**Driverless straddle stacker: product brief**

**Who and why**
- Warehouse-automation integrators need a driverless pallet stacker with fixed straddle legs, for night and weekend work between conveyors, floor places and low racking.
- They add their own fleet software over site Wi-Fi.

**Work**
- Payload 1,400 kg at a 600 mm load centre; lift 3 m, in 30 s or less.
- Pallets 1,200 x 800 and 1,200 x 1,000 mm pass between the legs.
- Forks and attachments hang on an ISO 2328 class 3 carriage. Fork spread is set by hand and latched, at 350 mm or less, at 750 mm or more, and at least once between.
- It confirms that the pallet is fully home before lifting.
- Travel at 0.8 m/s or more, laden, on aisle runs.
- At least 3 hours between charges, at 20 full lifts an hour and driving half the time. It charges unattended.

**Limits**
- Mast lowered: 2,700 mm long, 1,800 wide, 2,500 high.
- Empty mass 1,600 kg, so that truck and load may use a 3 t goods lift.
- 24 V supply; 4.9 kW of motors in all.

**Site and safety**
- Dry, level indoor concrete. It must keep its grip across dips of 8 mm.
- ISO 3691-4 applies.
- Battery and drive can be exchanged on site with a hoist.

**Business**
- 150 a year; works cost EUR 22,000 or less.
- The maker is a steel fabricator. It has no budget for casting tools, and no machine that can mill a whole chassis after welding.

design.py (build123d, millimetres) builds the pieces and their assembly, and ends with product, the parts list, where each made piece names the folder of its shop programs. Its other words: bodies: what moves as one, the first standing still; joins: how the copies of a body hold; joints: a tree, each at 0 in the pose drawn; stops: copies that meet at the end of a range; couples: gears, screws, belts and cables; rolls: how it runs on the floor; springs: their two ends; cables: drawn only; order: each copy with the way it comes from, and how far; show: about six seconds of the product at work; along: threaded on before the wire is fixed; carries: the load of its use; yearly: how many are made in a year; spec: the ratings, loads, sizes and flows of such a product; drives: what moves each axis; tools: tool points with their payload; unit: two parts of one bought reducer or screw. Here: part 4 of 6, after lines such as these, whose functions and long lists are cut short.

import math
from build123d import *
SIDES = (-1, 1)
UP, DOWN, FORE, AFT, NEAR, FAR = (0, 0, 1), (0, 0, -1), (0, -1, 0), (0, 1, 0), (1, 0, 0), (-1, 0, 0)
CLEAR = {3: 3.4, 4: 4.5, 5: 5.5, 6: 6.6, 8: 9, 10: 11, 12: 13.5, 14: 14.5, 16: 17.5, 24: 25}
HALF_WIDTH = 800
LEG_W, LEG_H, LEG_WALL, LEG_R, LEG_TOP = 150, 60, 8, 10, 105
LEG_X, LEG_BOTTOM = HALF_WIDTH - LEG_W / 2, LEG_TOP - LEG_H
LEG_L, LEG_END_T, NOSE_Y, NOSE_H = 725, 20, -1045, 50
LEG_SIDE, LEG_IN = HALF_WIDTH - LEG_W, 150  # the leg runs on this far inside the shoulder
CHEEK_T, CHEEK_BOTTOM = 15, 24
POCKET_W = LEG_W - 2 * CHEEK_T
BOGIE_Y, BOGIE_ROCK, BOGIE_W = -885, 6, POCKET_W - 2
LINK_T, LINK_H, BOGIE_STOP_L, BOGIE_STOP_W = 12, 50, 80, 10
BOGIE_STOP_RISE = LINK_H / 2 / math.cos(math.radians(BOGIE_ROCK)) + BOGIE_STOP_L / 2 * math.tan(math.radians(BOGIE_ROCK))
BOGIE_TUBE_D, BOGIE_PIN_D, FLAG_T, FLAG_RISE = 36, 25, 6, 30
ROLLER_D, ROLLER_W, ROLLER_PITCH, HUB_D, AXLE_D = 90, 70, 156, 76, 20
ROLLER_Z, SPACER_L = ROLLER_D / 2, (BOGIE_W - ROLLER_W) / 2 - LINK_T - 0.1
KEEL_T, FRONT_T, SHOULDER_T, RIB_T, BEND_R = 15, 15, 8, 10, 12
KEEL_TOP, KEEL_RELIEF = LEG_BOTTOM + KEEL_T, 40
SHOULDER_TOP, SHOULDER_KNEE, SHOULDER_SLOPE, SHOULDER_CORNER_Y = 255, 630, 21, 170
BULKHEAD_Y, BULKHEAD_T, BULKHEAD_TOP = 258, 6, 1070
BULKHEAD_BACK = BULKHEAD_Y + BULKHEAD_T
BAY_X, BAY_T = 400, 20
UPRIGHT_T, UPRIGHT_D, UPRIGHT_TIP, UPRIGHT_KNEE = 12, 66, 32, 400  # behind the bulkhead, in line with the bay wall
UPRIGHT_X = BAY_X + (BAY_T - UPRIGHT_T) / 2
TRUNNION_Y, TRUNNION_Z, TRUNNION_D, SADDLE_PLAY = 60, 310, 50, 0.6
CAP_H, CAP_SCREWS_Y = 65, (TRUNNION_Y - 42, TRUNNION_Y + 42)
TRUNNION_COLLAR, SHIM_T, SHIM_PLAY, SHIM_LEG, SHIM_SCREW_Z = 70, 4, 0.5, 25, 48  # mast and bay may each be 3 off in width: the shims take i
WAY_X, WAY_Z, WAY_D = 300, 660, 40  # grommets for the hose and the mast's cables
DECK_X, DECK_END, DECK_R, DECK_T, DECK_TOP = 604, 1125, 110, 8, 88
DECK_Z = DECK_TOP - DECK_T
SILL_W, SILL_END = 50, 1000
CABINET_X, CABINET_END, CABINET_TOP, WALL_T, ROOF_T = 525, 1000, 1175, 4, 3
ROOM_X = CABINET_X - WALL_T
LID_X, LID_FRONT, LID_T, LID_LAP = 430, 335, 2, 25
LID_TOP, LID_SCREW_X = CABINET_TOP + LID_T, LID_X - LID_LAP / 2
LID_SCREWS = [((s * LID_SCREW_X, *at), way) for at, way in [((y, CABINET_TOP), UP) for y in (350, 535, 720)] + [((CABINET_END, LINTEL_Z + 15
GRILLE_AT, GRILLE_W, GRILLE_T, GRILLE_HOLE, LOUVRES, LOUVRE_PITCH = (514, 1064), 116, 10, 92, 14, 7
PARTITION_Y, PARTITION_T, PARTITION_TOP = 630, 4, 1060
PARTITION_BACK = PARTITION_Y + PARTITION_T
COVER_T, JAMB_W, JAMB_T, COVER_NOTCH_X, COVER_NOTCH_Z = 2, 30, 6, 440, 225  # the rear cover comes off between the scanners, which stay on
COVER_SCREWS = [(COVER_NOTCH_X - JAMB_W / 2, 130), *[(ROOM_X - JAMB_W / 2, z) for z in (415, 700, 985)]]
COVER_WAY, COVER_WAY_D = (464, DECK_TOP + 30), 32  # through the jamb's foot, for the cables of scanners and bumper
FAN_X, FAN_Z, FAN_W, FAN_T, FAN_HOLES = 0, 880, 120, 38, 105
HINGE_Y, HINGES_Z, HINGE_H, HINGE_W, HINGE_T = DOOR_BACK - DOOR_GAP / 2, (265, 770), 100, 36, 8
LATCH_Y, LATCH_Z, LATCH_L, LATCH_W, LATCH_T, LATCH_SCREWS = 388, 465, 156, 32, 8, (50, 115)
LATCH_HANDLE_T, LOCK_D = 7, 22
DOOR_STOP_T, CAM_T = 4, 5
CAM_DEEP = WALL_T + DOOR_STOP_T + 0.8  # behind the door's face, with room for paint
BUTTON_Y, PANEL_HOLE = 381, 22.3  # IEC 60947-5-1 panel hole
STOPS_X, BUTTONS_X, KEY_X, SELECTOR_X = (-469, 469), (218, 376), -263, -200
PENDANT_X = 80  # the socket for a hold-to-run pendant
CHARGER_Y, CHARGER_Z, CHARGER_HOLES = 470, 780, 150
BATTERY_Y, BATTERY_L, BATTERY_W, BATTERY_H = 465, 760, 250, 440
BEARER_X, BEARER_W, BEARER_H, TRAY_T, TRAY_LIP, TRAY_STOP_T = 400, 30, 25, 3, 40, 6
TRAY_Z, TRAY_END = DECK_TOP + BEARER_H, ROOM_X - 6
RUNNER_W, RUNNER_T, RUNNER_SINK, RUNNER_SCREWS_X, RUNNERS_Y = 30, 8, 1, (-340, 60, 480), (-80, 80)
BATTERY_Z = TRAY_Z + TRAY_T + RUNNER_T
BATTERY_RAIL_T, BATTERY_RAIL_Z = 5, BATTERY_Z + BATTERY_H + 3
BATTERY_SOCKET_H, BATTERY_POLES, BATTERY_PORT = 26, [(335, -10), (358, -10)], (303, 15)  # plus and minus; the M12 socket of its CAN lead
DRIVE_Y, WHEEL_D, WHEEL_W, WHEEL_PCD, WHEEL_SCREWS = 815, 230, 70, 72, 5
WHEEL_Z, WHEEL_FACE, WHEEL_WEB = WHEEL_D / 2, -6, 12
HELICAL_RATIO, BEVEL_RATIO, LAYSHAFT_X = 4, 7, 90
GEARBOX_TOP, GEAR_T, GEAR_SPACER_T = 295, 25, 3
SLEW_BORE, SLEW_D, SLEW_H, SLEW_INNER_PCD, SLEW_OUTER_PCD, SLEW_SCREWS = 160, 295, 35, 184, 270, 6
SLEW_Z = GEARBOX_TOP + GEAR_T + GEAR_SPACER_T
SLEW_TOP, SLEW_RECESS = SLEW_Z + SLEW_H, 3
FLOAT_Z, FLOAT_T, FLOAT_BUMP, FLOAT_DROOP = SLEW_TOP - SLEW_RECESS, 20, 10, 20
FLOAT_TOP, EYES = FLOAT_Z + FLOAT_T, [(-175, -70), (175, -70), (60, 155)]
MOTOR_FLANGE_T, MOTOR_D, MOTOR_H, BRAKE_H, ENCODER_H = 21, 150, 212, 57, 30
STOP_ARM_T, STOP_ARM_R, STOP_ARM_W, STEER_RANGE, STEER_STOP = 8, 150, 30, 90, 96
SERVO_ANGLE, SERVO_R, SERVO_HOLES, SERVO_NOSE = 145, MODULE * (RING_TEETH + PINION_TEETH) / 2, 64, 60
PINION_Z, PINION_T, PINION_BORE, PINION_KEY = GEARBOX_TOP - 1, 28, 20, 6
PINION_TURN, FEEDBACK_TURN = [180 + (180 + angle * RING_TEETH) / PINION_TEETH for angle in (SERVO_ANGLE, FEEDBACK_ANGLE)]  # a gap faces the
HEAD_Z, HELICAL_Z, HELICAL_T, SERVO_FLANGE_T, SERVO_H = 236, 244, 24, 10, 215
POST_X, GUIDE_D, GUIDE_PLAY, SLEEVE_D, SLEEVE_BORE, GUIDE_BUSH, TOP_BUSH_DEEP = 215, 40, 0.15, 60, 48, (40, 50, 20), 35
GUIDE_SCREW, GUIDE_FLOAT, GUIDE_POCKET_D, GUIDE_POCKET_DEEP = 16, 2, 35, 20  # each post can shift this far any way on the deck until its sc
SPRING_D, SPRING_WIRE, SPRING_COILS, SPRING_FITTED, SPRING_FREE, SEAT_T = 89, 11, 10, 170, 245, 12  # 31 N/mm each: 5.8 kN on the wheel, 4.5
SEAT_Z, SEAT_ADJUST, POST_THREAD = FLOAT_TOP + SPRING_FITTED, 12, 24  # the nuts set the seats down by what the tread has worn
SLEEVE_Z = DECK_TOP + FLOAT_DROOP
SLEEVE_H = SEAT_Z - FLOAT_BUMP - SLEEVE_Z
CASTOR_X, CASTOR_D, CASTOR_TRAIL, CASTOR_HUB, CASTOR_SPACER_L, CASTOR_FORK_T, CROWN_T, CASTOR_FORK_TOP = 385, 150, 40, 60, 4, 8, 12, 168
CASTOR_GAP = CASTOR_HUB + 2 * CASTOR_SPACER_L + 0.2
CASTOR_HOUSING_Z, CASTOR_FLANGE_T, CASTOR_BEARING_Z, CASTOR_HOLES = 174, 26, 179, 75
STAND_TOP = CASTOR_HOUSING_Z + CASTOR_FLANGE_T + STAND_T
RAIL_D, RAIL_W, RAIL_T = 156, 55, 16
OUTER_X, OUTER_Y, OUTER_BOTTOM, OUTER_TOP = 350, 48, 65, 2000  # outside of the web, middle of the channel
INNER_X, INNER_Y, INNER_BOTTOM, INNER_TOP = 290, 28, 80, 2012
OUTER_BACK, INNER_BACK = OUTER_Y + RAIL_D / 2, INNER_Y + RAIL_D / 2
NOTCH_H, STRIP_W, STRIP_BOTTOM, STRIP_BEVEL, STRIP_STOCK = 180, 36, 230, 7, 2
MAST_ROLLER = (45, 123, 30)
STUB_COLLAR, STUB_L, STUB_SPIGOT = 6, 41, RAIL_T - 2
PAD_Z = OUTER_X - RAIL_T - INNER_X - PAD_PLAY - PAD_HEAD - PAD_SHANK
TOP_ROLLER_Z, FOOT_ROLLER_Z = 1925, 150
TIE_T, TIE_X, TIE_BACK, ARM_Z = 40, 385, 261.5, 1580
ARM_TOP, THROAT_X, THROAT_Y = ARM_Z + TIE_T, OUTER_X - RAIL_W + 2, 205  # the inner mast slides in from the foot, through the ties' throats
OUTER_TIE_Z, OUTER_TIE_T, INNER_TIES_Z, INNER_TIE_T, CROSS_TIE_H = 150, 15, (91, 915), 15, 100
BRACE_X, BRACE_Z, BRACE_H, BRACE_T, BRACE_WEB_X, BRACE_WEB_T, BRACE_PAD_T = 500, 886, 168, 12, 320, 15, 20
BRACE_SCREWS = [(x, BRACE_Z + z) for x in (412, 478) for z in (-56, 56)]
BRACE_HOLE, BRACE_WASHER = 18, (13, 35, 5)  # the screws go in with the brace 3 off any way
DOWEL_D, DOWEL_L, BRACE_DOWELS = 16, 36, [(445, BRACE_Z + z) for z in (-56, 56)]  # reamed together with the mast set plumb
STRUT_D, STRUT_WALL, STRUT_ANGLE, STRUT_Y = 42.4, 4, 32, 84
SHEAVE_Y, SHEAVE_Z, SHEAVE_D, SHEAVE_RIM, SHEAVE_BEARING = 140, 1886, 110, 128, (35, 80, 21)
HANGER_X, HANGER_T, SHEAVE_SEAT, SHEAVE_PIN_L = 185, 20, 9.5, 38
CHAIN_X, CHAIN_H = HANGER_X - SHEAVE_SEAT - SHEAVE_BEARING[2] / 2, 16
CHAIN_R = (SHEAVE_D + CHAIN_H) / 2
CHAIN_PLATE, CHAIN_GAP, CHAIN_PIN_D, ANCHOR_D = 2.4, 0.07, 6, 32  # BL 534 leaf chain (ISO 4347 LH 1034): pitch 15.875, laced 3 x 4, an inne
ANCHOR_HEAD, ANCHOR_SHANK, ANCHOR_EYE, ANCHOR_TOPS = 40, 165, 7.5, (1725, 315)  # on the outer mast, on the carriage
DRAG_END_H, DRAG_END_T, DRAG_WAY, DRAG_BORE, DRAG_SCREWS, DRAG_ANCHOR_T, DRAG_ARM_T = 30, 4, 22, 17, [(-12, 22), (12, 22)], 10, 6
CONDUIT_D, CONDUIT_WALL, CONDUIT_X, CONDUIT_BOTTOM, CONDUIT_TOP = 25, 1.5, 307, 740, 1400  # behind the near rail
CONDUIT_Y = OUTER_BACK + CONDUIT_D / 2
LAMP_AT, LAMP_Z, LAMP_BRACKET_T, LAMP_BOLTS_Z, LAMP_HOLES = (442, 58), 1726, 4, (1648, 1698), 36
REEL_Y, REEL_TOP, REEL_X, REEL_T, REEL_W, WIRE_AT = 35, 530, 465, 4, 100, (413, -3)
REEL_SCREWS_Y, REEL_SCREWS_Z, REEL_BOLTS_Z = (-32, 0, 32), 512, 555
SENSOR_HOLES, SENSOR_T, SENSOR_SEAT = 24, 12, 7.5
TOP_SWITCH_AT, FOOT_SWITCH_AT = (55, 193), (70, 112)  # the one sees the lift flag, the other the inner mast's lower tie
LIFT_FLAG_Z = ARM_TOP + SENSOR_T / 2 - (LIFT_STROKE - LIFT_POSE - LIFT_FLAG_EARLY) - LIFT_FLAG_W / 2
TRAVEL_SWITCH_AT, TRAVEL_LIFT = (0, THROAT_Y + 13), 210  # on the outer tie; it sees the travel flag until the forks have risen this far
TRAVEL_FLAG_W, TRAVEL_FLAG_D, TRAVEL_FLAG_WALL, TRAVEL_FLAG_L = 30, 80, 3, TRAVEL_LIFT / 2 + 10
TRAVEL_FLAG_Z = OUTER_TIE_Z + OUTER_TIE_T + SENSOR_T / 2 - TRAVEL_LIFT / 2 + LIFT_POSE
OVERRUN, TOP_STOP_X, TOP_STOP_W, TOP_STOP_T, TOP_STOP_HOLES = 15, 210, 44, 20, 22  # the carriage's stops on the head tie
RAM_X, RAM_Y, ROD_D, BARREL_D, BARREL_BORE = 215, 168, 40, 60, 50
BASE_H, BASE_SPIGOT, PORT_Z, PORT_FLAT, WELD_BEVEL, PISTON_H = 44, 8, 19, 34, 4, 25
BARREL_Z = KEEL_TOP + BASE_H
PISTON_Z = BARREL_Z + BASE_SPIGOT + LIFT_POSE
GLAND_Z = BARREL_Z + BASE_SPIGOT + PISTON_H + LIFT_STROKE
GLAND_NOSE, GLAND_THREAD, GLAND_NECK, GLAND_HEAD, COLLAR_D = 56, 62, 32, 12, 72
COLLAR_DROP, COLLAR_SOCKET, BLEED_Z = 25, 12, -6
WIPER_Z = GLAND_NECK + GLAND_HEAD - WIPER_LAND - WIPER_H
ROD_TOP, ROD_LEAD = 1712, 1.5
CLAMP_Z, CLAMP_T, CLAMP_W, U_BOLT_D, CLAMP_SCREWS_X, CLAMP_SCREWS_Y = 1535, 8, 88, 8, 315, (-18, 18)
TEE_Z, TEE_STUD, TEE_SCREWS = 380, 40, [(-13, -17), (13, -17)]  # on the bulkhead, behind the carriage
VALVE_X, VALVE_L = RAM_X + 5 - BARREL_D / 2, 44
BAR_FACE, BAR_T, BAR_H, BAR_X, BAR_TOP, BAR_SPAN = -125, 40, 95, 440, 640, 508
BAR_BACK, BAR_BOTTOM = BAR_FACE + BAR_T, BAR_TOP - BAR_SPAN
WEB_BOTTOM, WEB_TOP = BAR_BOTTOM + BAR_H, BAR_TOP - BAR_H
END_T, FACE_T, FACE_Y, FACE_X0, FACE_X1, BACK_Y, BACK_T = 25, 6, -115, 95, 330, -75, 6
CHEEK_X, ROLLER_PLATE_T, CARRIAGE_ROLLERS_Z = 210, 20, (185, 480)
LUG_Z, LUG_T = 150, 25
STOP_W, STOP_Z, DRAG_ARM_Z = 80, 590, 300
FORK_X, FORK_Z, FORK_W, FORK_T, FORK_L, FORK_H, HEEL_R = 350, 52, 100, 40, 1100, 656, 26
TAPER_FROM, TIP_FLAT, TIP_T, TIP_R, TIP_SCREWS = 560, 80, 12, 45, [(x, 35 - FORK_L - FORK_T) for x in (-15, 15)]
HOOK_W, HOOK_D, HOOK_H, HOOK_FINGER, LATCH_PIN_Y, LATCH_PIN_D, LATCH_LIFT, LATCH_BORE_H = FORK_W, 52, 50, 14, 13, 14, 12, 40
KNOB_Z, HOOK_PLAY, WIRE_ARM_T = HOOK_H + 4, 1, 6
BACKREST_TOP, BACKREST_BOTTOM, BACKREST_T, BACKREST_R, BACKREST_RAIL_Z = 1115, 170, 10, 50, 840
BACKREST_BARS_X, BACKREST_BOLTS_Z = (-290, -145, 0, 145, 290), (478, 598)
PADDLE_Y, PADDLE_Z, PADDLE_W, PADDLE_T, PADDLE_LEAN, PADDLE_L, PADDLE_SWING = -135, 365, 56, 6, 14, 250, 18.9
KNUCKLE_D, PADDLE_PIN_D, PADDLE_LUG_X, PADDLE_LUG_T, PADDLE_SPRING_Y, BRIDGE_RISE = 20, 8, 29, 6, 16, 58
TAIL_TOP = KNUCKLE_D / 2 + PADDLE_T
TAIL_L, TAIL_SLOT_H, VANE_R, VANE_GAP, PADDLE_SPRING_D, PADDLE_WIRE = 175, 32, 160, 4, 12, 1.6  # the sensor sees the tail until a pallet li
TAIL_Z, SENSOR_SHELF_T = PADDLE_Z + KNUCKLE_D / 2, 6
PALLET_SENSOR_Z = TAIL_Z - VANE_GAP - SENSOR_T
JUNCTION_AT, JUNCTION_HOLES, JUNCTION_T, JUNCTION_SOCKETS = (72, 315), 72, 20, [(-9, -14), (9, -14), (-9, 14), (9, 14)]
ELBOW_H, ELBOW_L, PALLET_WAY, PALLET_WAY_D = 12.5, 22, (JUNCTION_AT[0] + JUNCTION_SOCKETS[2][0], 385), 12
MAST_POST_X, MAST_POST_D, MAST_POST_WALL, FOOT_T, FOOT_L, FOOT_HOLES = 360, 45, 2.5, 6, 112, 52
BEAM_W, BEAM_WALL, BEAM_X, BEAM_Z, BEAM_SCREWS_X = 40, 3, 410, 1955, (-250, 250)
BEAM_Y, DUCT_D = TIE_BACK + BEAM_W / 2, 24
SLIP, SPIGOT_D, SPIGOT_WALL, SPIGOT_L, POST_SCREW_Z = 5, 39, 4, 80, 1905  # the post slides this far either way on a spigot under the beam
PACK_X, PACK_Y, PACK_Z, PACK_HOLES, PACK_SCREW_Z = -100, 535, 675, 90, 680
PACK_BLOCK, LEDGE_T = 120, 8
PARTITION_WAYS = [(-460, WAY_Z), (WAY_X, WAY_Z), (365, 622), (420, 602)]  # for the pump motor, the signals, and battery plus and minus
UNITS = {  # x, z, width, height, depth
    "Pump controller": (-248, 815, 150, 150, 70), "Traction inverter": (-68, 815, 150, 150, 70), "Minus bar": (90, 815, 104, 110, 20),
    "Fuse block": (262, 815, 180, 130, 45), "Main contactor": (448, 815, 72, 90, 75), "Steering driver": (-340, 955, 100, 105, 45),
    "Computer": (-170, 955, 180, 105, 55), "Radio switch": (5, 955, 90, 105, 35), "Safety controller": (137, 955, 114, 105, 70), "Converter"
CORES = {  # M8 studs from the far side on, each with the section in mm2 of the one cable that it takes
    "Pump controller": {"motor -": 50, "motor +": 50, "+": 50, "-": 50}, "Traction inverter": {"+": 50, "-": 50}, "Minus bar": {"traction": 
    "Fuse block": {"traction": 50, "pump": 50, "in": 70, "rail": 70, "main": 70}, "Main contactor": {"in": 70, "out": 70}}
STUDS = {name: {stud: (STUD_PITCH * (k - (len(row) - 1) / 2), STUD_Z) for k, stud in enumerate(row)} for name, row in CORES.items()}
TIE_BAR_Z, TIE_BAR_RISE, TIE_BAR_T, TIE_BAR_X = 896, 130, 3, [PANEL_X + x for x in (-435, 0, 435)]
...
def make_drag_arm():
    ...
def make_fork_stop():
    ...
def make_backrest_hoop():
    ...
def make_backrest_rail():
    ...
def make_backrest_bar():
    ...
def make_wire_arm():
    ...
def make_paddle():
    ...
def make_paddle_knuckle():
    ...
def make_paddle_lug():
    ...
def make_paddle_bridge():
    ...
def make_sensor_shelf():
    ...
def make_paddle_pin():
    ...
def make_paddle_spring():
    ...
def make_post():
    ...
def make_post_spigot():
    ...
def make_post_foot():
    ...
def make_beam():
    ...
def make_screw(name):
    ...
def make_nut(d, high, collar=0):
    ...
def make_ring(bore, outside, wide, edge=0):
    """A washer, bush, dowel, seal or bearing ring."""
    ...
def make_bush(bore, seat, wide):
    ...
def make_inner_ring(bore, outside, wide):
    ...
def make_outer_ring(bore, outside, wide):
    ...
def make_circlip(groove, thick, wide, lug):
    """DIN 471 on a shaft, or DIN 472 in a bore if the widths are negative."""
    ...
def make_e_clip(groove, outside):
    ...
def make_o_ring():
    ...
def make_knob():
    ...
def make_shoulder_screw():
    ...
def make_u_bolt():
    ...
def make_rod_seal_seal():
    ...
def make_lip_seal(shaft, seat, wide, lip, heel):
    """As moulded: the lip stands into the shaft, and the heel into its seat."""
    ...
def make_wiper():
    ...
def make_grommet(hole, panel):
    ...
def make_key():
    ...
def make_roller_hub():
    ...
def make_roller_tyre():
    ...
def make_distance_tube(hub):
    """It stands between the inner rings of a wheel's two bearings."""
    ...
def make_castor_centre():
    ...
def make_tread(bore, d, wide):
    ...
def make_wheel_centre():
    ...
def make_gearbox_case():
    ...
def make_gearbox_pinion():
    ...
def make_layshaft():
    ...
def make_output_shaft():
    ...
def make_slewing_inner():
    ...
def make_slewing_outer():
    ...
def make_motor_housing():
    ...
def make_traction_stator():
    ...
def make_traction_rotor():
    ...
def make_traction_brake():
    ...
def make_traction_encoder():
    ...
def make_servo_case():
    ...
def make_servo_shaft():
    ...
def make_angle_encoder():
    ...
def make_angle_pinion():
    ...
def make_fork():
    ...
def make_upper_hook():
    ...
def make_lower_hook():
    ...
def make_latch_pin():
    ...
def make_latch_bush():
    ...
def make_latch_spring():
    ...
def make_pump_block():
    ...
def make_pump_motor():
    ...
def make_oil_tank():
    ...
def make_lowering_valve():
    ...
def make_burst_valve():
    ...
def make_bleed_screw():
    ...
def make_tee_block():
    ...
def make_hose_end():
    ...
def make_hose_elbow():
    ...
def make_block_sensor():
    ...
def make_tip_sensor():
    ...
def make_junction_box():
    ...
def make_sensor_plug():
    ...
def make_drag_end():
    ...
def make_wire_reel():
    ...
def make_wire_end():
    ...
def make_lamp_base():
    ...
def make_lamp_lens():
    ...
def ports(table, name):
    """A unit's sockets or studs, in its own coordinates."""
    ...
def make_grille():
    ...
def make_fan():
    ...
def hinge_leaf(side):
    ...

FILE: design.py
def make_wall_leaf():
    return hinge_leaf(1)


def make_door_leaf():
    return hinge_leaf(-1)


def make_latch_housing():
    with BuildPart() as housing:
        with BuildSketch():
            oblong(-LATCH_W / 2, LATCH_W / 2, -20, LATCH_L - 20, 15)
        extrude(amount=LATCH_T)
        boss(22, CAM_DEEP - 0.1, DOWN, (0, 0, 0))
        drill(12.1, LATCH_T + CAM_DEEP, DOWN, (0, 0, LATCH_T))
        drill(4, 7, UP, *[(0, z, 0) for z in LATCH_SCREWS])
    return housing.part


def make_latch_handle():
    cam = -CAM_DEEP
    with BuildPart() as handle:
        with BuildSketch(Plane.XY.offset(LATCH_T + 0.1)):
            oblong(-9, 9, -12, LATCH_L - 32, 8)
            Circle(LOCK_D / 2)
        extrude(amount=LATCH_HANDLE_T - 0.1)
        with BuildSketch(Plane.XY.offset(LATCH_T + LATCH_HANDLE_T)):  # the lock's cylinder and its keyway
            Circle(LOCK_D / 2 - 2)
            Circle(LOCK_D / 2 - 3, mode=Mode.SUBTRACT)
            Rectangle(2, 9)
        extrude(amount=-2, mode=Mode.SUBTRACT)
        boss(12, LATCH_T + 0.1 - cam, UP, (0, 0, cam))
        block(-4, 4, -4, 4, cam - CAM_T + 0.2, cam)
        drill(5, 12, UP, (0, 0, cam - CAM_T))
    return handle.part


# Places. Plates are drawn flat; these stand them up, and turn the far one of a pair over

def front(y):
    """A plate drawn in x and z, with its rear face on y."""
    return aim((0, y, 0), FORE, NEAR)


def along(x):
    """A plate drawn in y and z, with its far face on x."""
    return aim((x, 0, 0), NEAR, AFT)


def fronts(y, t):
    return [aim((0, y - t, 0), AFT, FAR), front(y)]


def flanks(x, t, y=0, z=0):
    return [along(-x - t) * Pos(y, z), along(x) * Pos(y, z)]


def flats(z, t):
    return [aim((0, 0, z + t), DOWN, FAR), Pos(0, 0, z)]


def pair(x, y, z):
    return [Pos(s * x, y, z) for s in SIDES]


def outward(x, y, z, out=1):
    """A pair whose z points away from the middle of the vehicle, or toward it."""
    return [aim((s * x, y, z), (s * out, 0, 0), AFT) for s in SIDES]


def on(places, *inside):
    return [place * (spot if isinstance(spot, Location) else Pos(*spot)) for place in places for spot in inside]


def rise(places, *heights):
    return on(places, *[(0, 0, z) for z in heights])


def under(*point):
    return aim(point, DOWN, NEAR)


def put(part, places):
    return [place * part for place in places]


def screws(name, places):
    return put(make_screw(name), places)


def plugged(table):
    return [on_panel(*UNITS[name][:2]) * Pos(*p) for name in table for p in ports(table, name)]


def lugged(section):
    return [place for place, core in zip(plugged(STUDS), [core for row in CORES.values() for core in row.values()]) if core == section]


HERE = Location()
BOGIES = [aim((s * LEG_X, BOGIE_Y, ROLLER_Z), NEAR, AFT) for s in SIDES]
ROLLERS = on(BOGIES, *[(s * ROLLER_PITCH / 2, 0, 0) for s in SIDES])
CASTORS, POSTS, RAMS, FORKS = pair(CASTOR_X, DRIVE_Y, 0), pair(POST_X, DRIVE_Y, 0), pair(RAM_X, RAM_Y, 0), pair(FORK_X, BAR_FACE, 0)
PORTED = [place * Rot(0, 0, -90 * s) for place, s in zip(RAMS, SIDES)]
CASTOR_AXLES = on(CASTORS, aim((0, CASTOR_TRAIL, CASTOR_D / 2), NEAR, AFT))
DRIVE = Pos(0, DRIVE_Y, 0)
AXLE, MOTOR, SERVO = DRIVE * aim((0, 0, WHEEL_Z), NEAR, AFT), DRIVE * Pos(0, 0, SLEW_TOP), DRIVE * SERVO_PLACE
PINION, FEEDBACK = SERVO * Rot(0, 0, PINION_TURN), DRIVE * FEEDBACK_PLACE
GUIDE_SEATS = on(POSTS, under(0, 0, DECK_Z - SILL_W + GUIDE_POCKET_DEEP))
MOTOR_SCREWS = circle_of(SLEW_INNER_PCD, SLEW_SCREWS)
STUBS = outward(INNER_X, OUTER_Y, FOOT_ROLLER_Z) + [p for z in CARRIAGE_ROLLERS_Z for p in outward(CHEEK_X + ROLLER_PLATE_T, INNER_Y, z)]
TOP_STUBS = outward(OUTER_X - RAIL_T, INNER_Y, TOP_ROLLER_Z, -1)
GUIDES, SHEAVES = STUBS + TOP_STUBS, outward(HANGER_X, SHEAVE_Y, SHEAVE_Z, -1)
ANCHORS = pair(CHAIN_X, SHEAVE_Y + CHAIN_R, ANCHOR_TOPS[0]) + pair(CHAIN_X, SHEAVE_Y - CHAIN_R, ANCHOR_TOPS[1])
ANCHOR_SEATS = [(place, seat, t) for seat, t, y in ((ARM_Z, TIE_T, CHAIN_R), (LUG_Z, LUG_T, -CHAIN_R)) for place in pair(CHAIN_X, SHEAVE_Y + y, 0)]
CLAMPS = [Pos(s * RAM_X, RAM_Y, CLAMP_Z) * Rot(0, 0, 90 - 90 * s) for s in SIDES]
LATCH_PINS = on(FORKS, (0, LATCH_PIN_Y, BAR_TOP))
PADDLE = Pos(0, PADDLE_Y, PADDLE_Z)
HINGES = [Pos(CABINET_X + HINGE_T, HINGE_Y, z) for z in HINGES_Z]
LATCH = along(CABINET_X) * Pos(LATCH_Y, LATCH_Z)
PACK, TEE = Pos(PACK_X, PACK_Y, PACK_Z), front(BULKHEAD_Y) * Pos(0, TEE_Z)
HOSE_ENDS = [TEE * aim(Vector(way) * TEE_STUD + (0, 0, PORT_Z), way) for way in (FAR, NEAR)]
HOSE_ELBOWS = [*[aim((s * (VALVE_X - VALVE_L), RAM_Y, KEEL_TOP + PORT_Z), (-s, 0, 0), UP) for s in SIDES],
               TEE * aim((0, TEE_STUD, PORT_Z), AFT, FAR), aim((PACK_X, PACK_Y - PACK_BLOCK / 2 - 20, WAY_Z), FORE, FAR)]
BATTERY = Pos(0, BATTERY_Y, BATTERY_Z)
BATTERY_PLUG = BATTERY * Pos(*BATTERY_PORT, BATTERY_H + BATTERY_SOCKET_H)
CONTROLS = [Pos(x, BUTTON_Y, CABINET_TOP) for x in STOPS_X] + [Pos(x, BUTTON_Y, LID_TOP) for x in (*BUTTONS_X, KEY_X, SELECTOR_X, PENDANT_X)]
SENSORS = [DRIVE * HOME_PLACE * Pos(0, 0, FLOAT_TOP), Pos(*TOP_SWITCH_AT, ARM_TOP), Pos(*FOOT_SWITCH_AT, KEEL_TOP),
           Pos(*TRAVEL_SWITCH_AT, OUTER_TIE_Z + OUTER_TIE_T)]
PALLET_SENSOR, JUNCTION = Pos(0, PADDLE_Y + VANE_R, PALLET_SENSOR_Z), front(BACK_Y) * Pos(*JUNCTION_AT)
ELBOWS = [JUNCTION * Pos(x, z, JUNCTION_T) * Rot(0, 0, 180 * (z > 0)) for x, z in JUNCTION_SOCKETS[:3]]
RUNNERS = [Pos(0, BATTERY_Y + y, TRAY_Z + TRAY_T) for y in RUNNERS_Y]
TOP_STOPS = on(pair(TOP_STOP_X, 0, INNER_TOP - TIE_T / 2), front(INNER_BACK))
BRACE_SEATS = on([front(BULKHEAD_Y - BRACE_T)], *both_sides(*BRACE_SCREWS))
LUG_SEATS = on(pair(CLAMP_SCREWS_X, RAM_Y, ARM_Z - CLAMP_T), *[under(0, y, 0) for y in CLAMP_SCREWS_Y])
BACKREST_SEATS = [p for z in BACKREST_BOLTS_Z for p in outward(BAR_X + BACKREST_T, BAR_FACE + BAR_T / 2, z)]
CHARGER = aim((-CABINET_X, CHARGER_Y, CHARGER_Z), FAR, AFT)
BOARD, TIE_BAR_FEET = on_panel(*BOARD_AT), [on_panel(x, TIE_BAR_Z) for x in TIE_BAR_X]


if __name__ == "__main__":
    assembly = Compound(children=[
        Pos(0, 0, LEG_BOTTOM) * make_keel(),  # Keel
        front(BULKHEAD_BACK) * make_bulkhead(),  # Bulkhead
        *put(make_brace_pad(), fronts(BULKHEAD_BACK + BRACE_PAD_T, BRACE_PAD_T)),  # Brace pad
        *put(make_upright(), flanks(UPRIGHT_X, UPRIGHT_T)),  # Upright
        *put(make_knee(), flats(SHOULDER_TOP - SHOULDER_T, SHOULDER_T)),  # Knee
        *put(make_bay_wall(), flanks(BAY_X, BAY_T)),  # Bay wall
        *put(make_shoulder_front(), fronts(FRONT_T, FRONT_T)),  # Shoulder front
        *put(make_shoulder_rib(), flanks(LEG_SIDE - RIB_T, RIB_T)),  # Shoulder rib
        *put(make_leg_backer(), fronts(LEG_IN + LEG_WALL, LEG_WALL)),  # Leg backer
        HERE * make_far_shoulder_side(),  # Far shoulder side
        HERE * make_near_shoulder_side(),  # Near shoulder side
        HERE * make_far_shoulder_lid(),  # Far shoulder lid
        HERE * make_near_shoulder_lid(),  # Near shoulder lid
        *put(make_leg(), on(pair(LEG_X, 0, LEG_TOP - LEG_H / 2), front(LEG_IN))),  # Leg
        *put(make_leg_end(), on(pair(LEG_X, 0, LEG_TOP - LEG_H / 2), front(-LEG_L))),  # Leg end
        *put(make_nose(), on(pair(LEG_X, 0, LEG_TOP - NOSE_H / 2), front(NOSE_Y + CHEEK_T))),  # Nose
        *put(make_outer_cheek(), flanks(HALF_WIDTH - CHEEK_T, CHEEK_T)),  # Outer cheek
        *put(make_inner_cheek(), flanks(LEG_SIDE, CHEEK_T)),  # Inner cheek
        *put(make_bogie_stop(), on(pair(LEG_X - (POCKET_W - BOGIE_STOP_W) / 2, BOGIE_Y, ROLLER_Z + BOGIE_STOP_RISE + BOGIE_STOP_W / 2), front(BOGIE_STOP_L / 2))),  # Bogie stop
        Pos(0, 0, DECK_Z) * make_deck(),  # Deck
        *put(make_sill(), on(pair(POST_X, BULKHEAD_BACK, DECK_Z - SILL_W / 2), aim((0, 0, 0), AFT, NEAR))),  # Sill
        HERE * make_skirt(),  # Skirt
        *put(make_castor_stand(), CASTORS),  # Castor stand
        *put(make_bearer(), on(pair(BEARER_X, BATTERY_Y, DECK_TOP + BEARER_H / 2), front(0))),  # Bearer
        Pos(0, BATTERY_Y, TRAY_Z) * make_tray(),  # Tray
        along(-BATTERY_L / 2 - TRAY_STOP_T) * Pos(BATTERY_Y, TRAY_Z + TRAY_T) * make_tray_stop(),  # Tray stop
        *put(make_runner(), RUNNERS),  # Runner
        *screws("Runner screw", on(RUNNERS, *[(x, 0, RUNNER_T - RUNNER_SINK) for x in RUNNER_SCREWS_X])),  # Runner screw

        along(-CABINET_X) * make_far_wall(),  # Far wall
        along(ROOM_X) * make_near_wall(),  # Near wall
        front(PARTITION_BACK) * make_partition(),  # Partition
        Pos(0, 0, BATTERY_RAIL_Z) * make_battery_rail(),  # Battery rail
        Pos(PACK_X, 0, PACK_Z - PACK_BLOCK / 2 - LEDGE_T) * make_pack_ledge(),  # Pack ledge
        along(CABINET_X) * Pos(*GRILLE_AT) * make_grille(),  # Grille
        HERE * make_roof(),  # Roof
        HERE * make_roof_lid(),  # Roof lid
        *screws("Lid screw", rise([aim(at, way) for at, way in LID_SCREWS], LID_T)),  # Lid screw
        *put(make_jamb(), fronts(CABINET_END - COVER_T, JAMB_T)),  # Jamb
        along(ROOM_X - DOOR_STOP_T) * make_door_stop(),  # Door stop
        front(CABINET_END) * make_rear_cover(),  # Rear cover
        *put(make_grommet(COVER_WAY_D, JAMB_T), on([front(CABINET_END - COVER_T)], *[(s * COVER_WAY[0], COVER_WAY[1]) for s in SIDES])),  # Cover grommet
        *screws("Cover screw", [aim((x, CABINET_END, z), AFT) for x, z in both_sides(*COVER_SCREWS)]),  # Cover screw
        front(CABINET_END - COVER_T) * Pos(FAN_X, FAN_Z) * make_fan(),  # Fan
        *screws("Fan screw", [aim((x, CABINET_END, z), AFT) for x, z in square_of(FAN_HOLES, FAN_X, FAN_Z)]),  # Fan screw
        along(ROOM_X) * make_door(),  # Door
        *put(make_wall_leaf(), HINGES),  # Wall leaf
        *put(make_door_leaf(), HINGES),  # Door leaf
        *screws("Hinge screw", on([along(CABINET_X + HINGE_T)], *hinge_screws(1), *hinge_screws(-1))),  # Hinge screw
        LATCH * make_latch_housing(),  # Latch housing
        LATCH * make_latch_handle(),  # Latch handle
        LATCH * Pos(0, 0, -CAM_DEEP - CAM_T) * make_latch_cam(),  # Latch cam
        *screws("Cam screw", [LATCH * under(0, 0, -CAM_DEEP - CAM_T - 1)]),  # Cam screw
        LATCH * under(0, 0, -CAM_DEEP - CAM_T) * make_ring(5.3, 15, 1),  # Cam washer
        *screws("Latch screw", [LATCH * under(0, z, -WALL_T) for z in LATCH_SCREWS]),  # Latch screw
        *put(make_grommet(WAY_D, BULKHEAD_T), on(pair(WAY_X, 0, WAY_Z), front(BULKHEAD_BACK))),  # Bulkhead grommet
        *put(make_grommet(WAY_D, PARTITION_T), on([front(PARTITION_BACK)], *PARTITION_WAYS)),  # Partition grommet

        *put(make_bogie_link(), rise(BOGIES, -BOGIE_W / 2, BOGIE_W / 2 - LINK_T)),  # Bogie link
        *put(make_bogie_tube(), BOGIES),  # Bogie tube
        *put(make_bush(*BOGIE_BUSH), rise(BOGIES, -BOGIE_W / 2, BOGIE_W / 2 - BOGIE_BUSH[2])),  # Bogie bush
        *put(make_bogie_pin(), outward(HALF_WIDTH, BOGIE_Y, ROLLER_Z)),  # Bogie pin
        *put(make_pin_flag(), flanks(HALF_WIDTH, FLAG_T, BOGIE_Y, ROLLER_Z)),  # Pin flag
        *screws("Flag screw", outward(HALF_WIDTH + FLAG_T, BOGIE_Y, ROLLER_Z + FLAG_RISE)),  # Flag screw
        *put(make_roller_axle(), ROLLERS),  # Roller axle
        *screws("Axle set screw", on(ROLLERS, *[aim((0, AXLE_D / 2 - 0.01 + SCREWS["Axle set screw"][2], s * (BOGIE_W - LINK_T) / 2), AFT) for s in SIDES])),  # Axle set screw
        *put(make_roller_spacer(), rise(ROLLERS, -ROLLER_W / 2 - SPACER_L, ROLLER_W / 2)),  # Roller spacer
        *put(make_roller_hub(), ROLLERS),  # Roller hub
        *put(make_roller_tyre(), ROLLERS),  # Roller tyre
        *put(make_distance_tube(ROLLER_W), rise(ROLLERS, ROLLER_BEARING[2] - ROLLER_W / 2)),  # Roller distance tube
        *put(make_inner_ring(*ROLLER_BEARING), rise(ROLLERS, -ROLLER_W / 2, ROLLER_W / 2 - ROLLER_BEARING[2])),  # Roller inner ring
        *put(make_outer_ring(*ROLLER_BEARING), rise(ROLLERS, -ROLLER_W / 2, ROLLER_W / 2 - ROLLER_BEARING[2])),  # Roller outer ring

        *put(make_castor_crown(), rise(CASTORS, CASTOR_FORK_TOP - CROWN_T)),  # Castor crown
        *put(make_castor_cheek(), on(CASTORS, *flanks(CASTOR_GAP / 2, CASTOR_FORK_T))),  # Castor cheek
        *put(make_kingpin(), rise(CASTORS, CASTOR_FORK_TOP)),  # Kingpin
        *put(make_castor_housing(), rise(CASTORS, CASTOR_HOUSING_Z)),  # Castor housing
        *put(make_inner_ring(*SWIVEL_BEARING), rise(CASTORS, CASTOR_BEARING_Z, CASTOR_BEARING_Z + SWIVEL_BEARING[2])),  # Swivel inner ring
        *put(make_outer_ring(*SWIVEL_BEARING), rise(CASTORS, CASTOR_BEARING_Z, CASTOR_BEARING_Z + SWIVEL_BEARING[2])),  # Swivel outer ring
        *put(make_circlip(65, 2, -5.5, -7.3), rise(CASTORS, CASTOR_BEARING_Z - 2)),  # Swivel circlip
        *put(make_ring(*WASHER[20]), rise(CASTORS, CASTOR_BEARING_Z + 2 * SWIVEL_BEARING[2])),  # Kingpin washer
        *put(make_nut(20, *LOCK_NUT[20]), rise(CASTORS, CASTOR_BEARING_Z + 2 * SWIVEL_BEARING[2] + WASHER[20][2])),  # Kingpin nut
        *screws("Castor screw", on(CASTORS, *[(*p, STAND_TOP) for p in square_of(CASTOR_HOLES)])),  # Castor screw
        *put(make_castor_sleeve(), CASTOR_AXLES),  # Castor sleeve
        *put(make_castor_spacer(), rise(CASTOR_AXLES, -CASTOR_HUB / 2 - CASTOR_SPACER_L, CASTOR_HUB / 2)),  # Castor spacer
        *put(make_castor_centre(), CASTOR_AXLES),  # Castor centre
        *put(make_tread(130, CASTOR_D, 50), CASTOR_AXLES),  # Castor tread
        *put(make_distance_tube(CASTOR_HUB), rise(CASTOR_AXLES, ROLLER_BEARING[2] - CASTOR_HUB / 2)),  # Castor distance tube
        *put(make_inner_ring(*ROLLER_BEARING), rise(CASTOR_AXLES, -CASTOR_HUB / 2, CASTOR_HUB / 2 - ROLLER_BEARING[2])),  # Castor inner ring
        *put(make_outer_ring(*ROLLER_BEARING), rise(CASTOR_AXLES, -CASTOR_HUB / 2, CASTOR_HUB / 2 - ROLLER_BEARING[2])),  # Castor outer ring
        *screws("Castor bolt", rise(CASTOR_AXLES, CASTOR_GAP / 2 + CASTOR_FORK_T)),  # Castor bolt
        *put(make_nut(14, *LOCK_NUT[14]), on(CASTOR_AXLES, under(0, 0, -CASTOR_GAP / 2 - CASTOR_FORK_T))),  # Castor nut

        *put(make_guide_post(), rise(POSTS, DECK_TOP)),  # Guide post
        *put(make_ring(*WASHER[GUIDE_SCREW]), GUIDE_SEATS),  # Guide washer
        *screws("Guide screw", rise(GUIDE_SEATS, WASHER[GUIDE_SCREW][2])),  # Guide screw
        DRIVE * Pos(0, 0, FLOAT_Z) * make_floating_plate(),  # Floating plate
        *put(make_guide_sleeve(), rise(POSTS, SLEEVE_Z)),  # Guide sleeve
        *put(make_bush(*GUIDE_BUSH), rise(POSTS, SLEEVE_Z) + rise(POSTS[1:], SLEEVE_Z + SLEEVE_H - TOP_BUSH_DEEP)),  # Guide bush
        *put(make_wheel_spring(), rise(POSTS, FLOAT_TOP)),  # Wheel spring
        *put(make_spring_seat(), rise(POSTS, SEAT_Z)),  # Spring seat
        *put(make_nut(POST_THREAD, NUT_H[POST_THREAD]), rise(POSTS, SEAT_Z + SEAT_T)),  # Post nut
        *put(make_nut(POST_THREAD, THIN_NUT_H[POST_THREAD]), rise(POSTS, SEAT_Z + SEAT_T + NUT_H[POST_THREAD])),  # Post locknut
        *put(make_steering_stop(), [DRIVE * Rot(0, 0, s * STEER_STOP - 90) * Pos(STOP_ARM_R - 15, s * (STOP_ARM_W / 2 + 15), FLOAT_TOP) for s in SIDES]),  # Steering stop
        DRIVE * Pos(0, 0, SLEW_Z) * make_slewing_outer(),  # Slewing outer ring
        DRIVE * Pos(0, 0, SLEW_Z) * make_slewing_inner(),  # Slewing inner ring
        *screws("Slewing screw", on([DRIVE], *[(*p, FLOAT_TOP) for p in circle_of(SLEW_OUTER_PCD, SLEW_SCREWS)])),  # Slewing screw
        DRIVE * Pos(0, 0, GEARBOX_TOP) * make_steering_ring(),  # Steering ring
        DRIVE * Pos(0, 0, GEARBOX_TOP + GEAR_T) * make_ring_spacer(),  # Ring spacer
        MOTOR * Pos(0, 0, MOTOR_FLANGE_T) * make_stop_arm(),  # Stop arm
        *screws("Motor screw", on([MOTOR], *[(*p, MOTOR_FLANGE_T) for p in MOTOR_SCREWS[:4]])),  # Motor screw
        *screws("Stop arm screw", on([MOTOR], *[(*p, MOTOR_FLANGE_T + STOP_ARM_T) for p in MOTOR_SCREWS[4:]])),  # Stop arm screw
        DRIVE * make_gearbox_case(),  # Gearbox case
        DRIVE * make_gearbox_pinion(),  # Gearbox pinion
        DRIVE * Pos(LAYSHAFT_X, 0, 0) * make_layshaft(),  # Layshaft
        AXLE * make_output_shaft(),  # Output shaft
        *put(make_ring(*OUTPUT_BEARING, 0.6), rise([AXLE], 22, 67 - OUTPUT_BEARING[2])),  # Output bearing
        AXLE * Pos(0, 0, 13) * make_lip_seal(OUTPUT_BEARING[0], 52, 7, 1, 0.15),  # Output seal
        AXLE * make_wheel_centre(),  # Wheel centre
        AXLE * make_tread(190, WHEEL_D, WHEEL_W),  # Wheel tread
        *screws("Wheel screw", [AXLE * under(*p, WHEEL_FACE - WHEEL_WEB) for p in circle_of(WHEEL_PCD, WHEEL_SCREWS)]),  # Wheel screw
        MOTOR * make_motor_housing(),  # Motor housing

        MOTOR * make_traction_stator(),  # Traction stator
        MOTOR * make_traction_rotor(),  # Traction rotor
        *put(make_ring(*MOTOR_BEARING, 0.4), rise([MOTOR], 4, MOTOR_H - 4 - MOTOR_BEARING[2])),  # Motor bearing
        MOTOR * Pos(0, 0, MOTOR_H) * make_traction_brake(),  # Traction brake
        MOTOR * Pos(0, 0, MOTOR_H + BRAKE_H) * make_traction_encoder(),  # Traction encoder
        SERVO * Pos(0, 0, FLOAT_TOP) * make_servo_case(),  # Servo case
        PINION * make_servo_shaft(),  # Servo shaft
        PINION * make_key(),  # Pinion key
        PINION * Pos(0, 0, PINION_Z) * make_steering_pinion(),  # Steering pinion
        PINION * under(0, 0, PINION_Z) * make_ring(CLEAR[6], 30, 3),  # Pinion washer
        *screws("Pinion screw", [PINION * under(0, 0, PINION_Z - 3)]),  # Pinion screw
        *screws("Servo screw", on([SERVO], *[(*p, FLOAT_TOP + SERVO_FLANGE_T) for p in square_of(SERVO_HOLES)])),  # Servo screw
        FEEDBACK * Pos(0, 0, FLOAT_TOP) * make_angle_encoder(),  # Angle encoder
        FEEDBACK * Rot(0, 0, FEEDBACK_TURN) * make_angle_pinion(),  # Angle pinion
        *screws("Encoder screw", on([FEEDBACK], *[(*p, FLOAT_TOP + SERVO_FLANGE_T) for p in square_of(SERVO_HOLES)])),  # Encoder screw
        *put(make_block_sensor(), SENSORS + [PALLET_SENSOR]),  # Inductive sensor
        *screws("Sensor screw", on(SENSORS, *[(*p, SENSOR_SEAT) for p in SENSOR_SCREWS])),  # Sensor screw

        Pos(-OUTER_X, OUTER_Y, 0) * Rot(0, 0, -90) * make_far_outer_rail(),  # Far outer rail
        Pos(OUTER_X, OUTER_Y, 0) * Rot(0, 0, 90) * make_near_outer_rail(),  # Near outer rail
        Pos(0, 0, OUTER_TOP - TIE_T) * make_top_tie(),  # Top tie
        *put(make_anchor_arm(), flats(ARM_Z, TIE_T)),  # Anchor arm
        *put(make_clamp_lug(), CLAMPS),  # Clamp lug
        *put(make_ring(*WASHER[8]), LUG_SEATS),  # Lug washer
        *screws("Lug screw", rise(LUG_SEATS, WASHER[8][2])),  # Lug screw
        Pos(0, 0, ARM_TOP - DRAG_ANCHOR_T) * make_drag_anchor(),  # Drag anchor
        *put(make_drag_end(), DRAG_ENDS),  # Drag end
        *screws("Drag screw", on(DRAG_ENDS, *[(*p, DRAG_END_T) for p in DRAG_SCREWS])),  # Drag screw
        Pos(CONDUIT_X, CONDUIT_Y, CONDUIT_BOTTOM) * make_conduit(),  # Conduit
        Pos(0, 0, OUTER_TIE_Z) * make_outer_tie(),  # Outer tie
        front(BULKHEAD_Y) * make_brace_plate(),  # Brace plate
        *put(make_brace_web(), flanks(BRACE_WEB_X, BRACE_WEB_T)),  # Brace web
        *put(make_strut(), [aim((s * OUTER_X, STRUT_Y, BRACE_Z), (*polar(1, 90 - s * STRUT_ANGLE), 0), (*polar(s, -s * STRUT_ANGLE), 0)) for s in SIDES]),  # Strut
        *put(make_ring(*BRACE_WASHER), BRACE_SEATS),  # Brace washer
        *screws("Brace screw", rise(BRACE_SEATS, BRACE_WASHER[2])),  # Brace screw
        *put(make_ring(0, DOWEL_D, DOWEL_L, 1), on([front(BULKHEAD_Y - BRACE_T + DOWEL_L)], *both_sides(*BRACE_DOWELS))),  # Brace dowel
        *put(make_trunnion(), outward(OUTER_X, TRUNNION_Y, TRUNNION_Z)),  # Trunnion
        *put(make_trunnion_cap(), flanks(BAY_X, BAY_T, TRUNNION_Y, TRUNNION_Z)),  # Trunnion cap
        *screws("Cap screw", [p for y in CAP_SCREWS_Y for p in pair(BAY_X + BAY_T / 2, y, TRUNNION_Z + CAP_H)]),  # Cap screw
        *put(make_trunnion_shim(), flanks(BAY_X - SHIM_T, SHIM_T, TRUNNION_Y, TRUNNION_Z)),  # Trunnion shim
        *screws("Shim screw", outward(BAY_X + BAY_T, TRUNNION_Y, TRUNNION_Z + SHIM_SCREW_Z)),  # Shim screw
        *put(make_nut(6, *LOCK_NUT[6]), outward(BAY_X - SHIM_T, TRUNNION_Y, TRUNNION_Z + SHIM_SCREW_Z, -1)),  # Shim nut
        Pos(-INNER_X, INNER_Y, 0) * Rot(0, 0, -90) * make_far_inner_rail(),  # Far inner rail
        Pos(INNER_X, INNER_Y, 0) * Rot(0, 0, 90) * make_near_inner_rail(),  # Near inner rail
        *put(make_roller_strip(), [Pos(s * (INNER_X + STRIP_W / 2), INNER_Y + e * (RAIL_D - RAIL_T) / 2, STRIP_BOTTOM) * Rot(0, 0, 90 - 90 * s) for s in SIDES for e in SIDES]),  # Roller strip
        *put(make_inner_tie(), [front(INNER_BACK + INNER_TIE_T) * Pos(0, z + CROSS_TIE_H / 2) for z in INNER_TIES_Z]),  # Inner tie
        aim((TOP_SWITCH_AT[0], INNER_BACK + INNER_TIE_T, LIFT_FLAG_Z), AFT, NEAR) * make_lift_flag(),  # Lift flag
        Pos(TRAVEL_SWITCH_AT[0], INNER_BACK + INNER_TIE_T + TRAVEL_FLAG_D / 2, TRAVEL_FLAG_Z) * make_travel_flag(),  # Travel flag
        Pos(0, 0, INNER_TOP - TIE_T) * make_head_tie(),  # Head tie
        *put(make_top_stop(), TOP_STOPS),  # Top stop
        *screws("Top stop screw", on(TOP_STOPS, *[(s * TOP_STOP_HOLES / 2, 0, TOP_STOP_T) for s in SIDES])),  # Top stop screw
        *put(make_rod_bracket(), flats(ROD_TOP, TIE_T)),  # Rod bracket
        *put(make_sheave_hanger(), flanks(HANGER_X, HANGER_T)),  # Sheave hanger
        *put(make_roller_stub(), GUIDES),  # Roller stub
        *screws("Stub screw", on(GUIDES, under(0, 0, PAD_Z - SCREWS["Stub screw"][2]))),  # Stub screw
        *put(make_inner_ring(*MAST_ROLLER), rise(GUIDES, STUB_COLLAR)),  # Guide roller inner ring
        *put(make_outer_ring(*MAST_ROLLER), rise(GUIDES, STUB_COLLAR)),  # Guide roller
        *put(make_circlip(42.5, 1.75, 4.7, 6.7), rise(GUIDES, STUB_COLLAR + MAST_ROLLER[2])),  # Stub circlip
        *put(make_thrust_pad(), rise(GUIDES, PAD_Z)),  # Thrust pad
        *put(make_sheave_pin(), SHEAVES),  # Sheave pin
        *put(make_sheave(), SHEAVES),  # Sheave
        *put(make_inner_ring(*SHEAVE_BEARING), rise(SHEAVES, SHEAVE_SEAT)),  # Sheave inner ring
        *put(make_outer_ring(*SHEAVE_BEARING), rise(SHEAVES, SHEAVE_SEAT)),  # Sheave outer ring
        *put(make_circlip(33, 1.5, 3.9, 5.6), rise(SHEAVES, SHEAVE_SEAT + SHEAVE_BEARING[2])),  # Sheave pin circlip
        *put(make_circlip(83.5, 2.5, -7, -8.5), rise(SHEAVES, SHEAVE_SEAT + SHEAVE_BEARING[2])),  # Sheave circlip
        SHEAVES[1] * Pos(0, 0, SHEAVE_PIN_L) * make_drag_pulley(),  # Drag pulley
        SHEAVES[1] * Pos(0, 0, SHEAVE_PIN_L) * make_shoulder_screw(),  # Pulley screw
        *put(make_chain_anchor(), ANCHORS),  # Chain anchor
        *put(make_chain_pin(), on(ANCHORS, along(0) * Pos(0, -ANCHOR_EYE))),  # Chain pin
        *put(make_e_clip(4, 9), on(ANCHORS, along(ANCHOR_D / 2 + 0.1) * Pos(0, -ANCHOR_EYE))),  # Chain clip
        *put(make_nut(16, NUT_H[16]), [place * under(0, 0, z) for place, z, _ in ANCHOR_SEATS]),  # Anchor nut
        *put(make_nut(16, THIN_NUT_H[16]), [place * under(0, 0, z - NUT_H[16]) for place, z, _ in ANCHOR_SEATS]),  # Anchor locknut
        *put(make_nut(16, THIN_NUT_H[16]), [place * Pos(0, 0, z + t) for place, z, t in ANCHOR_SEATS]),  # Anchor top nut
        HERE * make_lamp_bracket(),  # Lamp bracket
        *screws("Lamp bracket screw", on([along(OUTER_X + LAMP_BRACKET_T)], *[(LAMP_AT[1], z) for z in LAMP_BOLTS_Z])),  # Lamp bracket screw
        Pos(*LAMP_AT, LAMP_Z) * make_lamp_base(),  # Lamp base
        Pos(*LAMP_AT, LAMP_Z) * make_lamp_lens(),  # Lamp lens
        *screws("Lamp screw", [under(LAMP_AT[0] + s * LAMP_HOLES / 2, LAMP_AT[1], LAMP_Z - LAMP_BRACKET_T) for s in SIDES]),  # Lamp screw
        HERE * make_reel_bracket(),  # Reel bracket
        *screws("Reel bracket screw", on([along(OUTER_X + REEL_T)], *[(REEL_Y + s * 25, REEL_BOLTS_Z) for s in SIDES])),  # Reel bracket screw
        HERE * make_wire_reel(),  # Height encoder
        *screws("Reel screw", on([along(REEL_X)], *[(REEL_Y + y, REEL_SCREWS_Z) for y in REEL_SCREWS_Y])),  # Reel screw

        *put(make_cylinder_base(), rise(PORTED, KEEL_TOP)),  # Cylinder base
        *put(make_barrel(), rise(RAMS, BARREL_Z)),  # Barrel
        *put(make_cylinder_collar(), rise(PORTED, GLAND_Z)),  # Cylinder collar
        *put(make_bleed_screw(), on(PORTED, aim((0, -COLLAR_D / 2, GLAND_Z + BLEED_Z), FORE, UP))),  # Bleed screw
        *put(make_gland(), rise(RAMS, GLAND_Z)),  # Gland
        *put(make_o_ring(), rise(RAMS, GLAND_Z + 4.7)),  # Gland O-ring
        *put(make_rod_seal_seal(), on(RAMS, under(0, 0, GLAND_Z + 28))),  # Rod seal
        *put(make_wiper(), rise(RAMS, GLAND_Z + WIPER_Z)),  # Wiper
        *put(make_piston(), rise(RAMS, PISTON_Z)),  # Piston
        *put(make_piston_rod(), rise(RAMS, PISTON_Z + PISTON_H)),  # Piston rod
        *screws("Piston screw", on(RAMS, under(0, 0, PISTON_Z + 13))),  # Piston screw
        *screws("Rod screw", rise(RAMS, ROD_TOP + TIE_T)),  # Rod screw
        *put(make_u_bolt(), CLAMPS),  # U-bolt
        *put(make_nut(U_BOLT_D, *LOCK_NUT[U_BOLT_D]), on(CLAMPS, *[aim((BARREL_D / 2 + CLAMP_T, s * (BARREL_D + U_BOLT_D) / 2, 0), NEAR, UP) for s in SIDES])),  # U-bolt nut
        *put(make_burst_valve(), outward(VALVE_X, RAM_Y, KEEL_TOP + PORT_Z, -1)),  # Burst valve
        TEE * make_tee_block(),  # Tee block
        *screws("Tee screw", on([TEE], *[(*p, 2 * PORT_Z) for p in TEE_SCREWS])),  # Tee screw
        *put(make_hose_elbow(), HOSE_ELBOWS),  # Hose elbow
        *put(make_hose_end(), HOSE_ENDS),  # Hose end
        PACK * make_pump_block(),  # Pump block
        PACK * aim((-PACK_BLOCK / 2, 0, 0), FAR) * make_pump_motor(),  # Pump motor
        PACK * Pos(PACK_BLOCK / 2, 0, 0) * make_oil_tank(),  # Oil tank
        PACK * Pos(0, 0, PACK_BLOCK / 2) * make_lowering_valve(),  # Lowering valve
        *screws("Pack screw", [aim((PACK_X + s * PACK_HOLES / 2, PARTITION_BACK, PACK_SCREW_Z), AFT) for s in SIDES]),  # Pack screw

        Pos(0, BAR_FACE, BAR_TOP) * make_upper_bar(),  # Upper bar
        Pos(0, BAR_FACE, BAR_BOTTOM) * Rot(0, 180, 0) * make_lower_bar(),  # Lower bar
        *put(make_end_bar(), pair(BAR_X - END_T / 2, BAR_FACE + BAR_T / 2, WEB_BOTTOM)),  # End bar
        *put(make_face_plate(), flats((WEB_BOTTOM + WEB_TOP) / 2, 0)),  # Face plate
        front(BACK_Y + BACK_T) * make_back_plate(),  # Back plate
        *put(make_roller_plate(), flanks(CHEEK_X, ROLLER_PLATE_T)),  # Roller plate
        *put(make_chain_lug(), flats(LUG_Z, LUG_T)),  # Chain lug
        Pos(0, 0, DRAG_ARM_Z) * make_drag_arm(),  # Drag arm
        front(BAR_FACE) * Pos(0, STOP_Z) * make_fork_stop(),  # Fork stop
        *put(make_fork(), rise(FORKS, FORK_Z)),  # Fork
        *put(make_upper_hook(), on(FORKS, aim((-HOOK_W / 2, 0, BAR_TOP), NEAR, AFT))),  # Upper hook
        *put(make_lower_hook(), on(FORKS, aim((HOOK_W / 2, 0, BAR_BOTTOM - HOOK_PLAY), FAR, AFT))),  # Lower hook
        *put(make_latch_pin(), LATCH_PINS),  # Latch pin
        *put(make_latch_spring(), rise(LATCH_PINS, 12)),  # Latch spring
        *put(make_latch_bush(), LATCH_PINS),  # Latch bush
        *put(make_knob(), rise(LATCH_PINS, KNOB_Z)),  # Latch knob
        *put(make_tip_sensor(), on(FORKS, (0, TIP_SCREWS[0][1], FORK_Z + FORK_T - TIP_T))),  # Tip sensor
        *screws("Tip screw", on(FORKS, *[(*p, FORK_Z + FORK_T) for p in TIP_SCREWS])),  # Tip screw
        front(BAR_BACK) * make_backrest_hoop(),  # Backrest hoop
        aim((0, BAR_FACE + BAR_T / 2, BACKREST_RAIL_Z + BACKREST_T / 2), NEAR, AFT) * make_backrest_rail(),  # Backrest rail
        *put(make_backrest_bar(), [Pos(x, BAR_FACE + BAR_T / 2, BACKREST_RAIL_Z + BACKREST_T) for x in BACKREST_BARS_X]),  # Backrest bar
        *put(make_ring(*WASHER[12]), BACKREST_SEATS),  # Backrest washer
        *screws("Backrest screw", rise(BACKREST_SEATS, WASHER[12][2])),  # Backrest screw
        Pos(0, 0, BACKREST_TOP) * make_wire_arm(),  # Wire arm
        Pos(*WIRE_AT, BACKREST_TOP) * make_wire_end(),  # Wire end
        Pos(*WIRE_AT, BACKREST_TOP + WIRE_ARM_T) * make_nut(6, *LOCK_NUT[6]),  # Wire nut
        PADDLE * make_paddle(),  # Paddle
        PADDLE * along(0) * make_paddle_knuckle(),  # Paddle knuckle
        *put(make_paddle_lug(), flanks(PADDLE_LUG_X, PADDLE_LUG_T, PADDLE_Y, PADDLE_Z)),  # Paddle lug
        PADDLE * Pos(0, 0, BRIDGE_RISE) * make_paddle_bridge(),  # Paddle bridge
        PADDLE * along(0) * make_paddle_pin(),  # Paddle pin
        PADDLE * along(PADDLE_LUG_X + PADDLE_LUG_T + 0.1) * make_e_clip(6, 12),  # Paddle clip
        Pos(0, 0, PALLET_SENSOR_Z - SENSOR_SHELF_T) * make_sensor_shelf(),  # Sensor shelf
        PADDLE * Pos(0, PADDLE_SPRING_Y, TAIL_TOP) * make_paddle_spring(),  # Paddle spring
        *screws("Spring peg", on([PADDLE], under(0, PADDLE_SPRING_Y, KNUCKLE_D / 2), (0, PADDLE_SPRING_Y, BRIDGE_RISE + PADDLE_LUG_T))),  # Spring peg
        *screws("Pallet sensor screw", on([PALLET_SENSOR], *[(*p, SENSOR_SEAT) for p in SENSOR_SCREWS])),  # Pallet sensor screw
        JUNCTION * make_junction_box(),  # Junction box
        *screws("Junction screw", on([JUNCTION], *[(0, s * JUNCTION_HOLES / 2, 6) for s in SIDES])),  # Junction screw
        *put(make_sensor_plug(), ELBOWS),  # Sensor plug
        front(BACK_Y + BACK_T) * Pos(*PALLET_WAY) * make_grommet(PALLET_WAY_D, BACK_T),  # Pallet grommet

        Pos(POST_START) * make_post(),  # Post
        FOOT.location * make_post_foot(),  # Post foot
        Pos(MAST_POST_X, BEAM_Y, BEAM_Z) * make_post_spigot(),  # Post spigot
        *screws("Post screw", [aim((MAST_POST_X, POST_START.Y - MAST_POST_D / 2, POST_SCREW_Z), FORE)]),  # Post screw
        *screws("Foot screw", [FOOT.location * under(0, s * FOOT_HOLES / 2, -ROOF_T) for s in SIDES]),  # Foot screw
        Pos(0, BEAM_Y, BEAM_Z + BEAM_W / 2) * make_beam(),  # Beam
        *screws("Beam screw", [aim((x, TIE_BACK + BEAM_WALL, BEAM_Z + BEAM_W / 2), AFT) for x in BEAM_SCREWS_X]),  # Beam screw
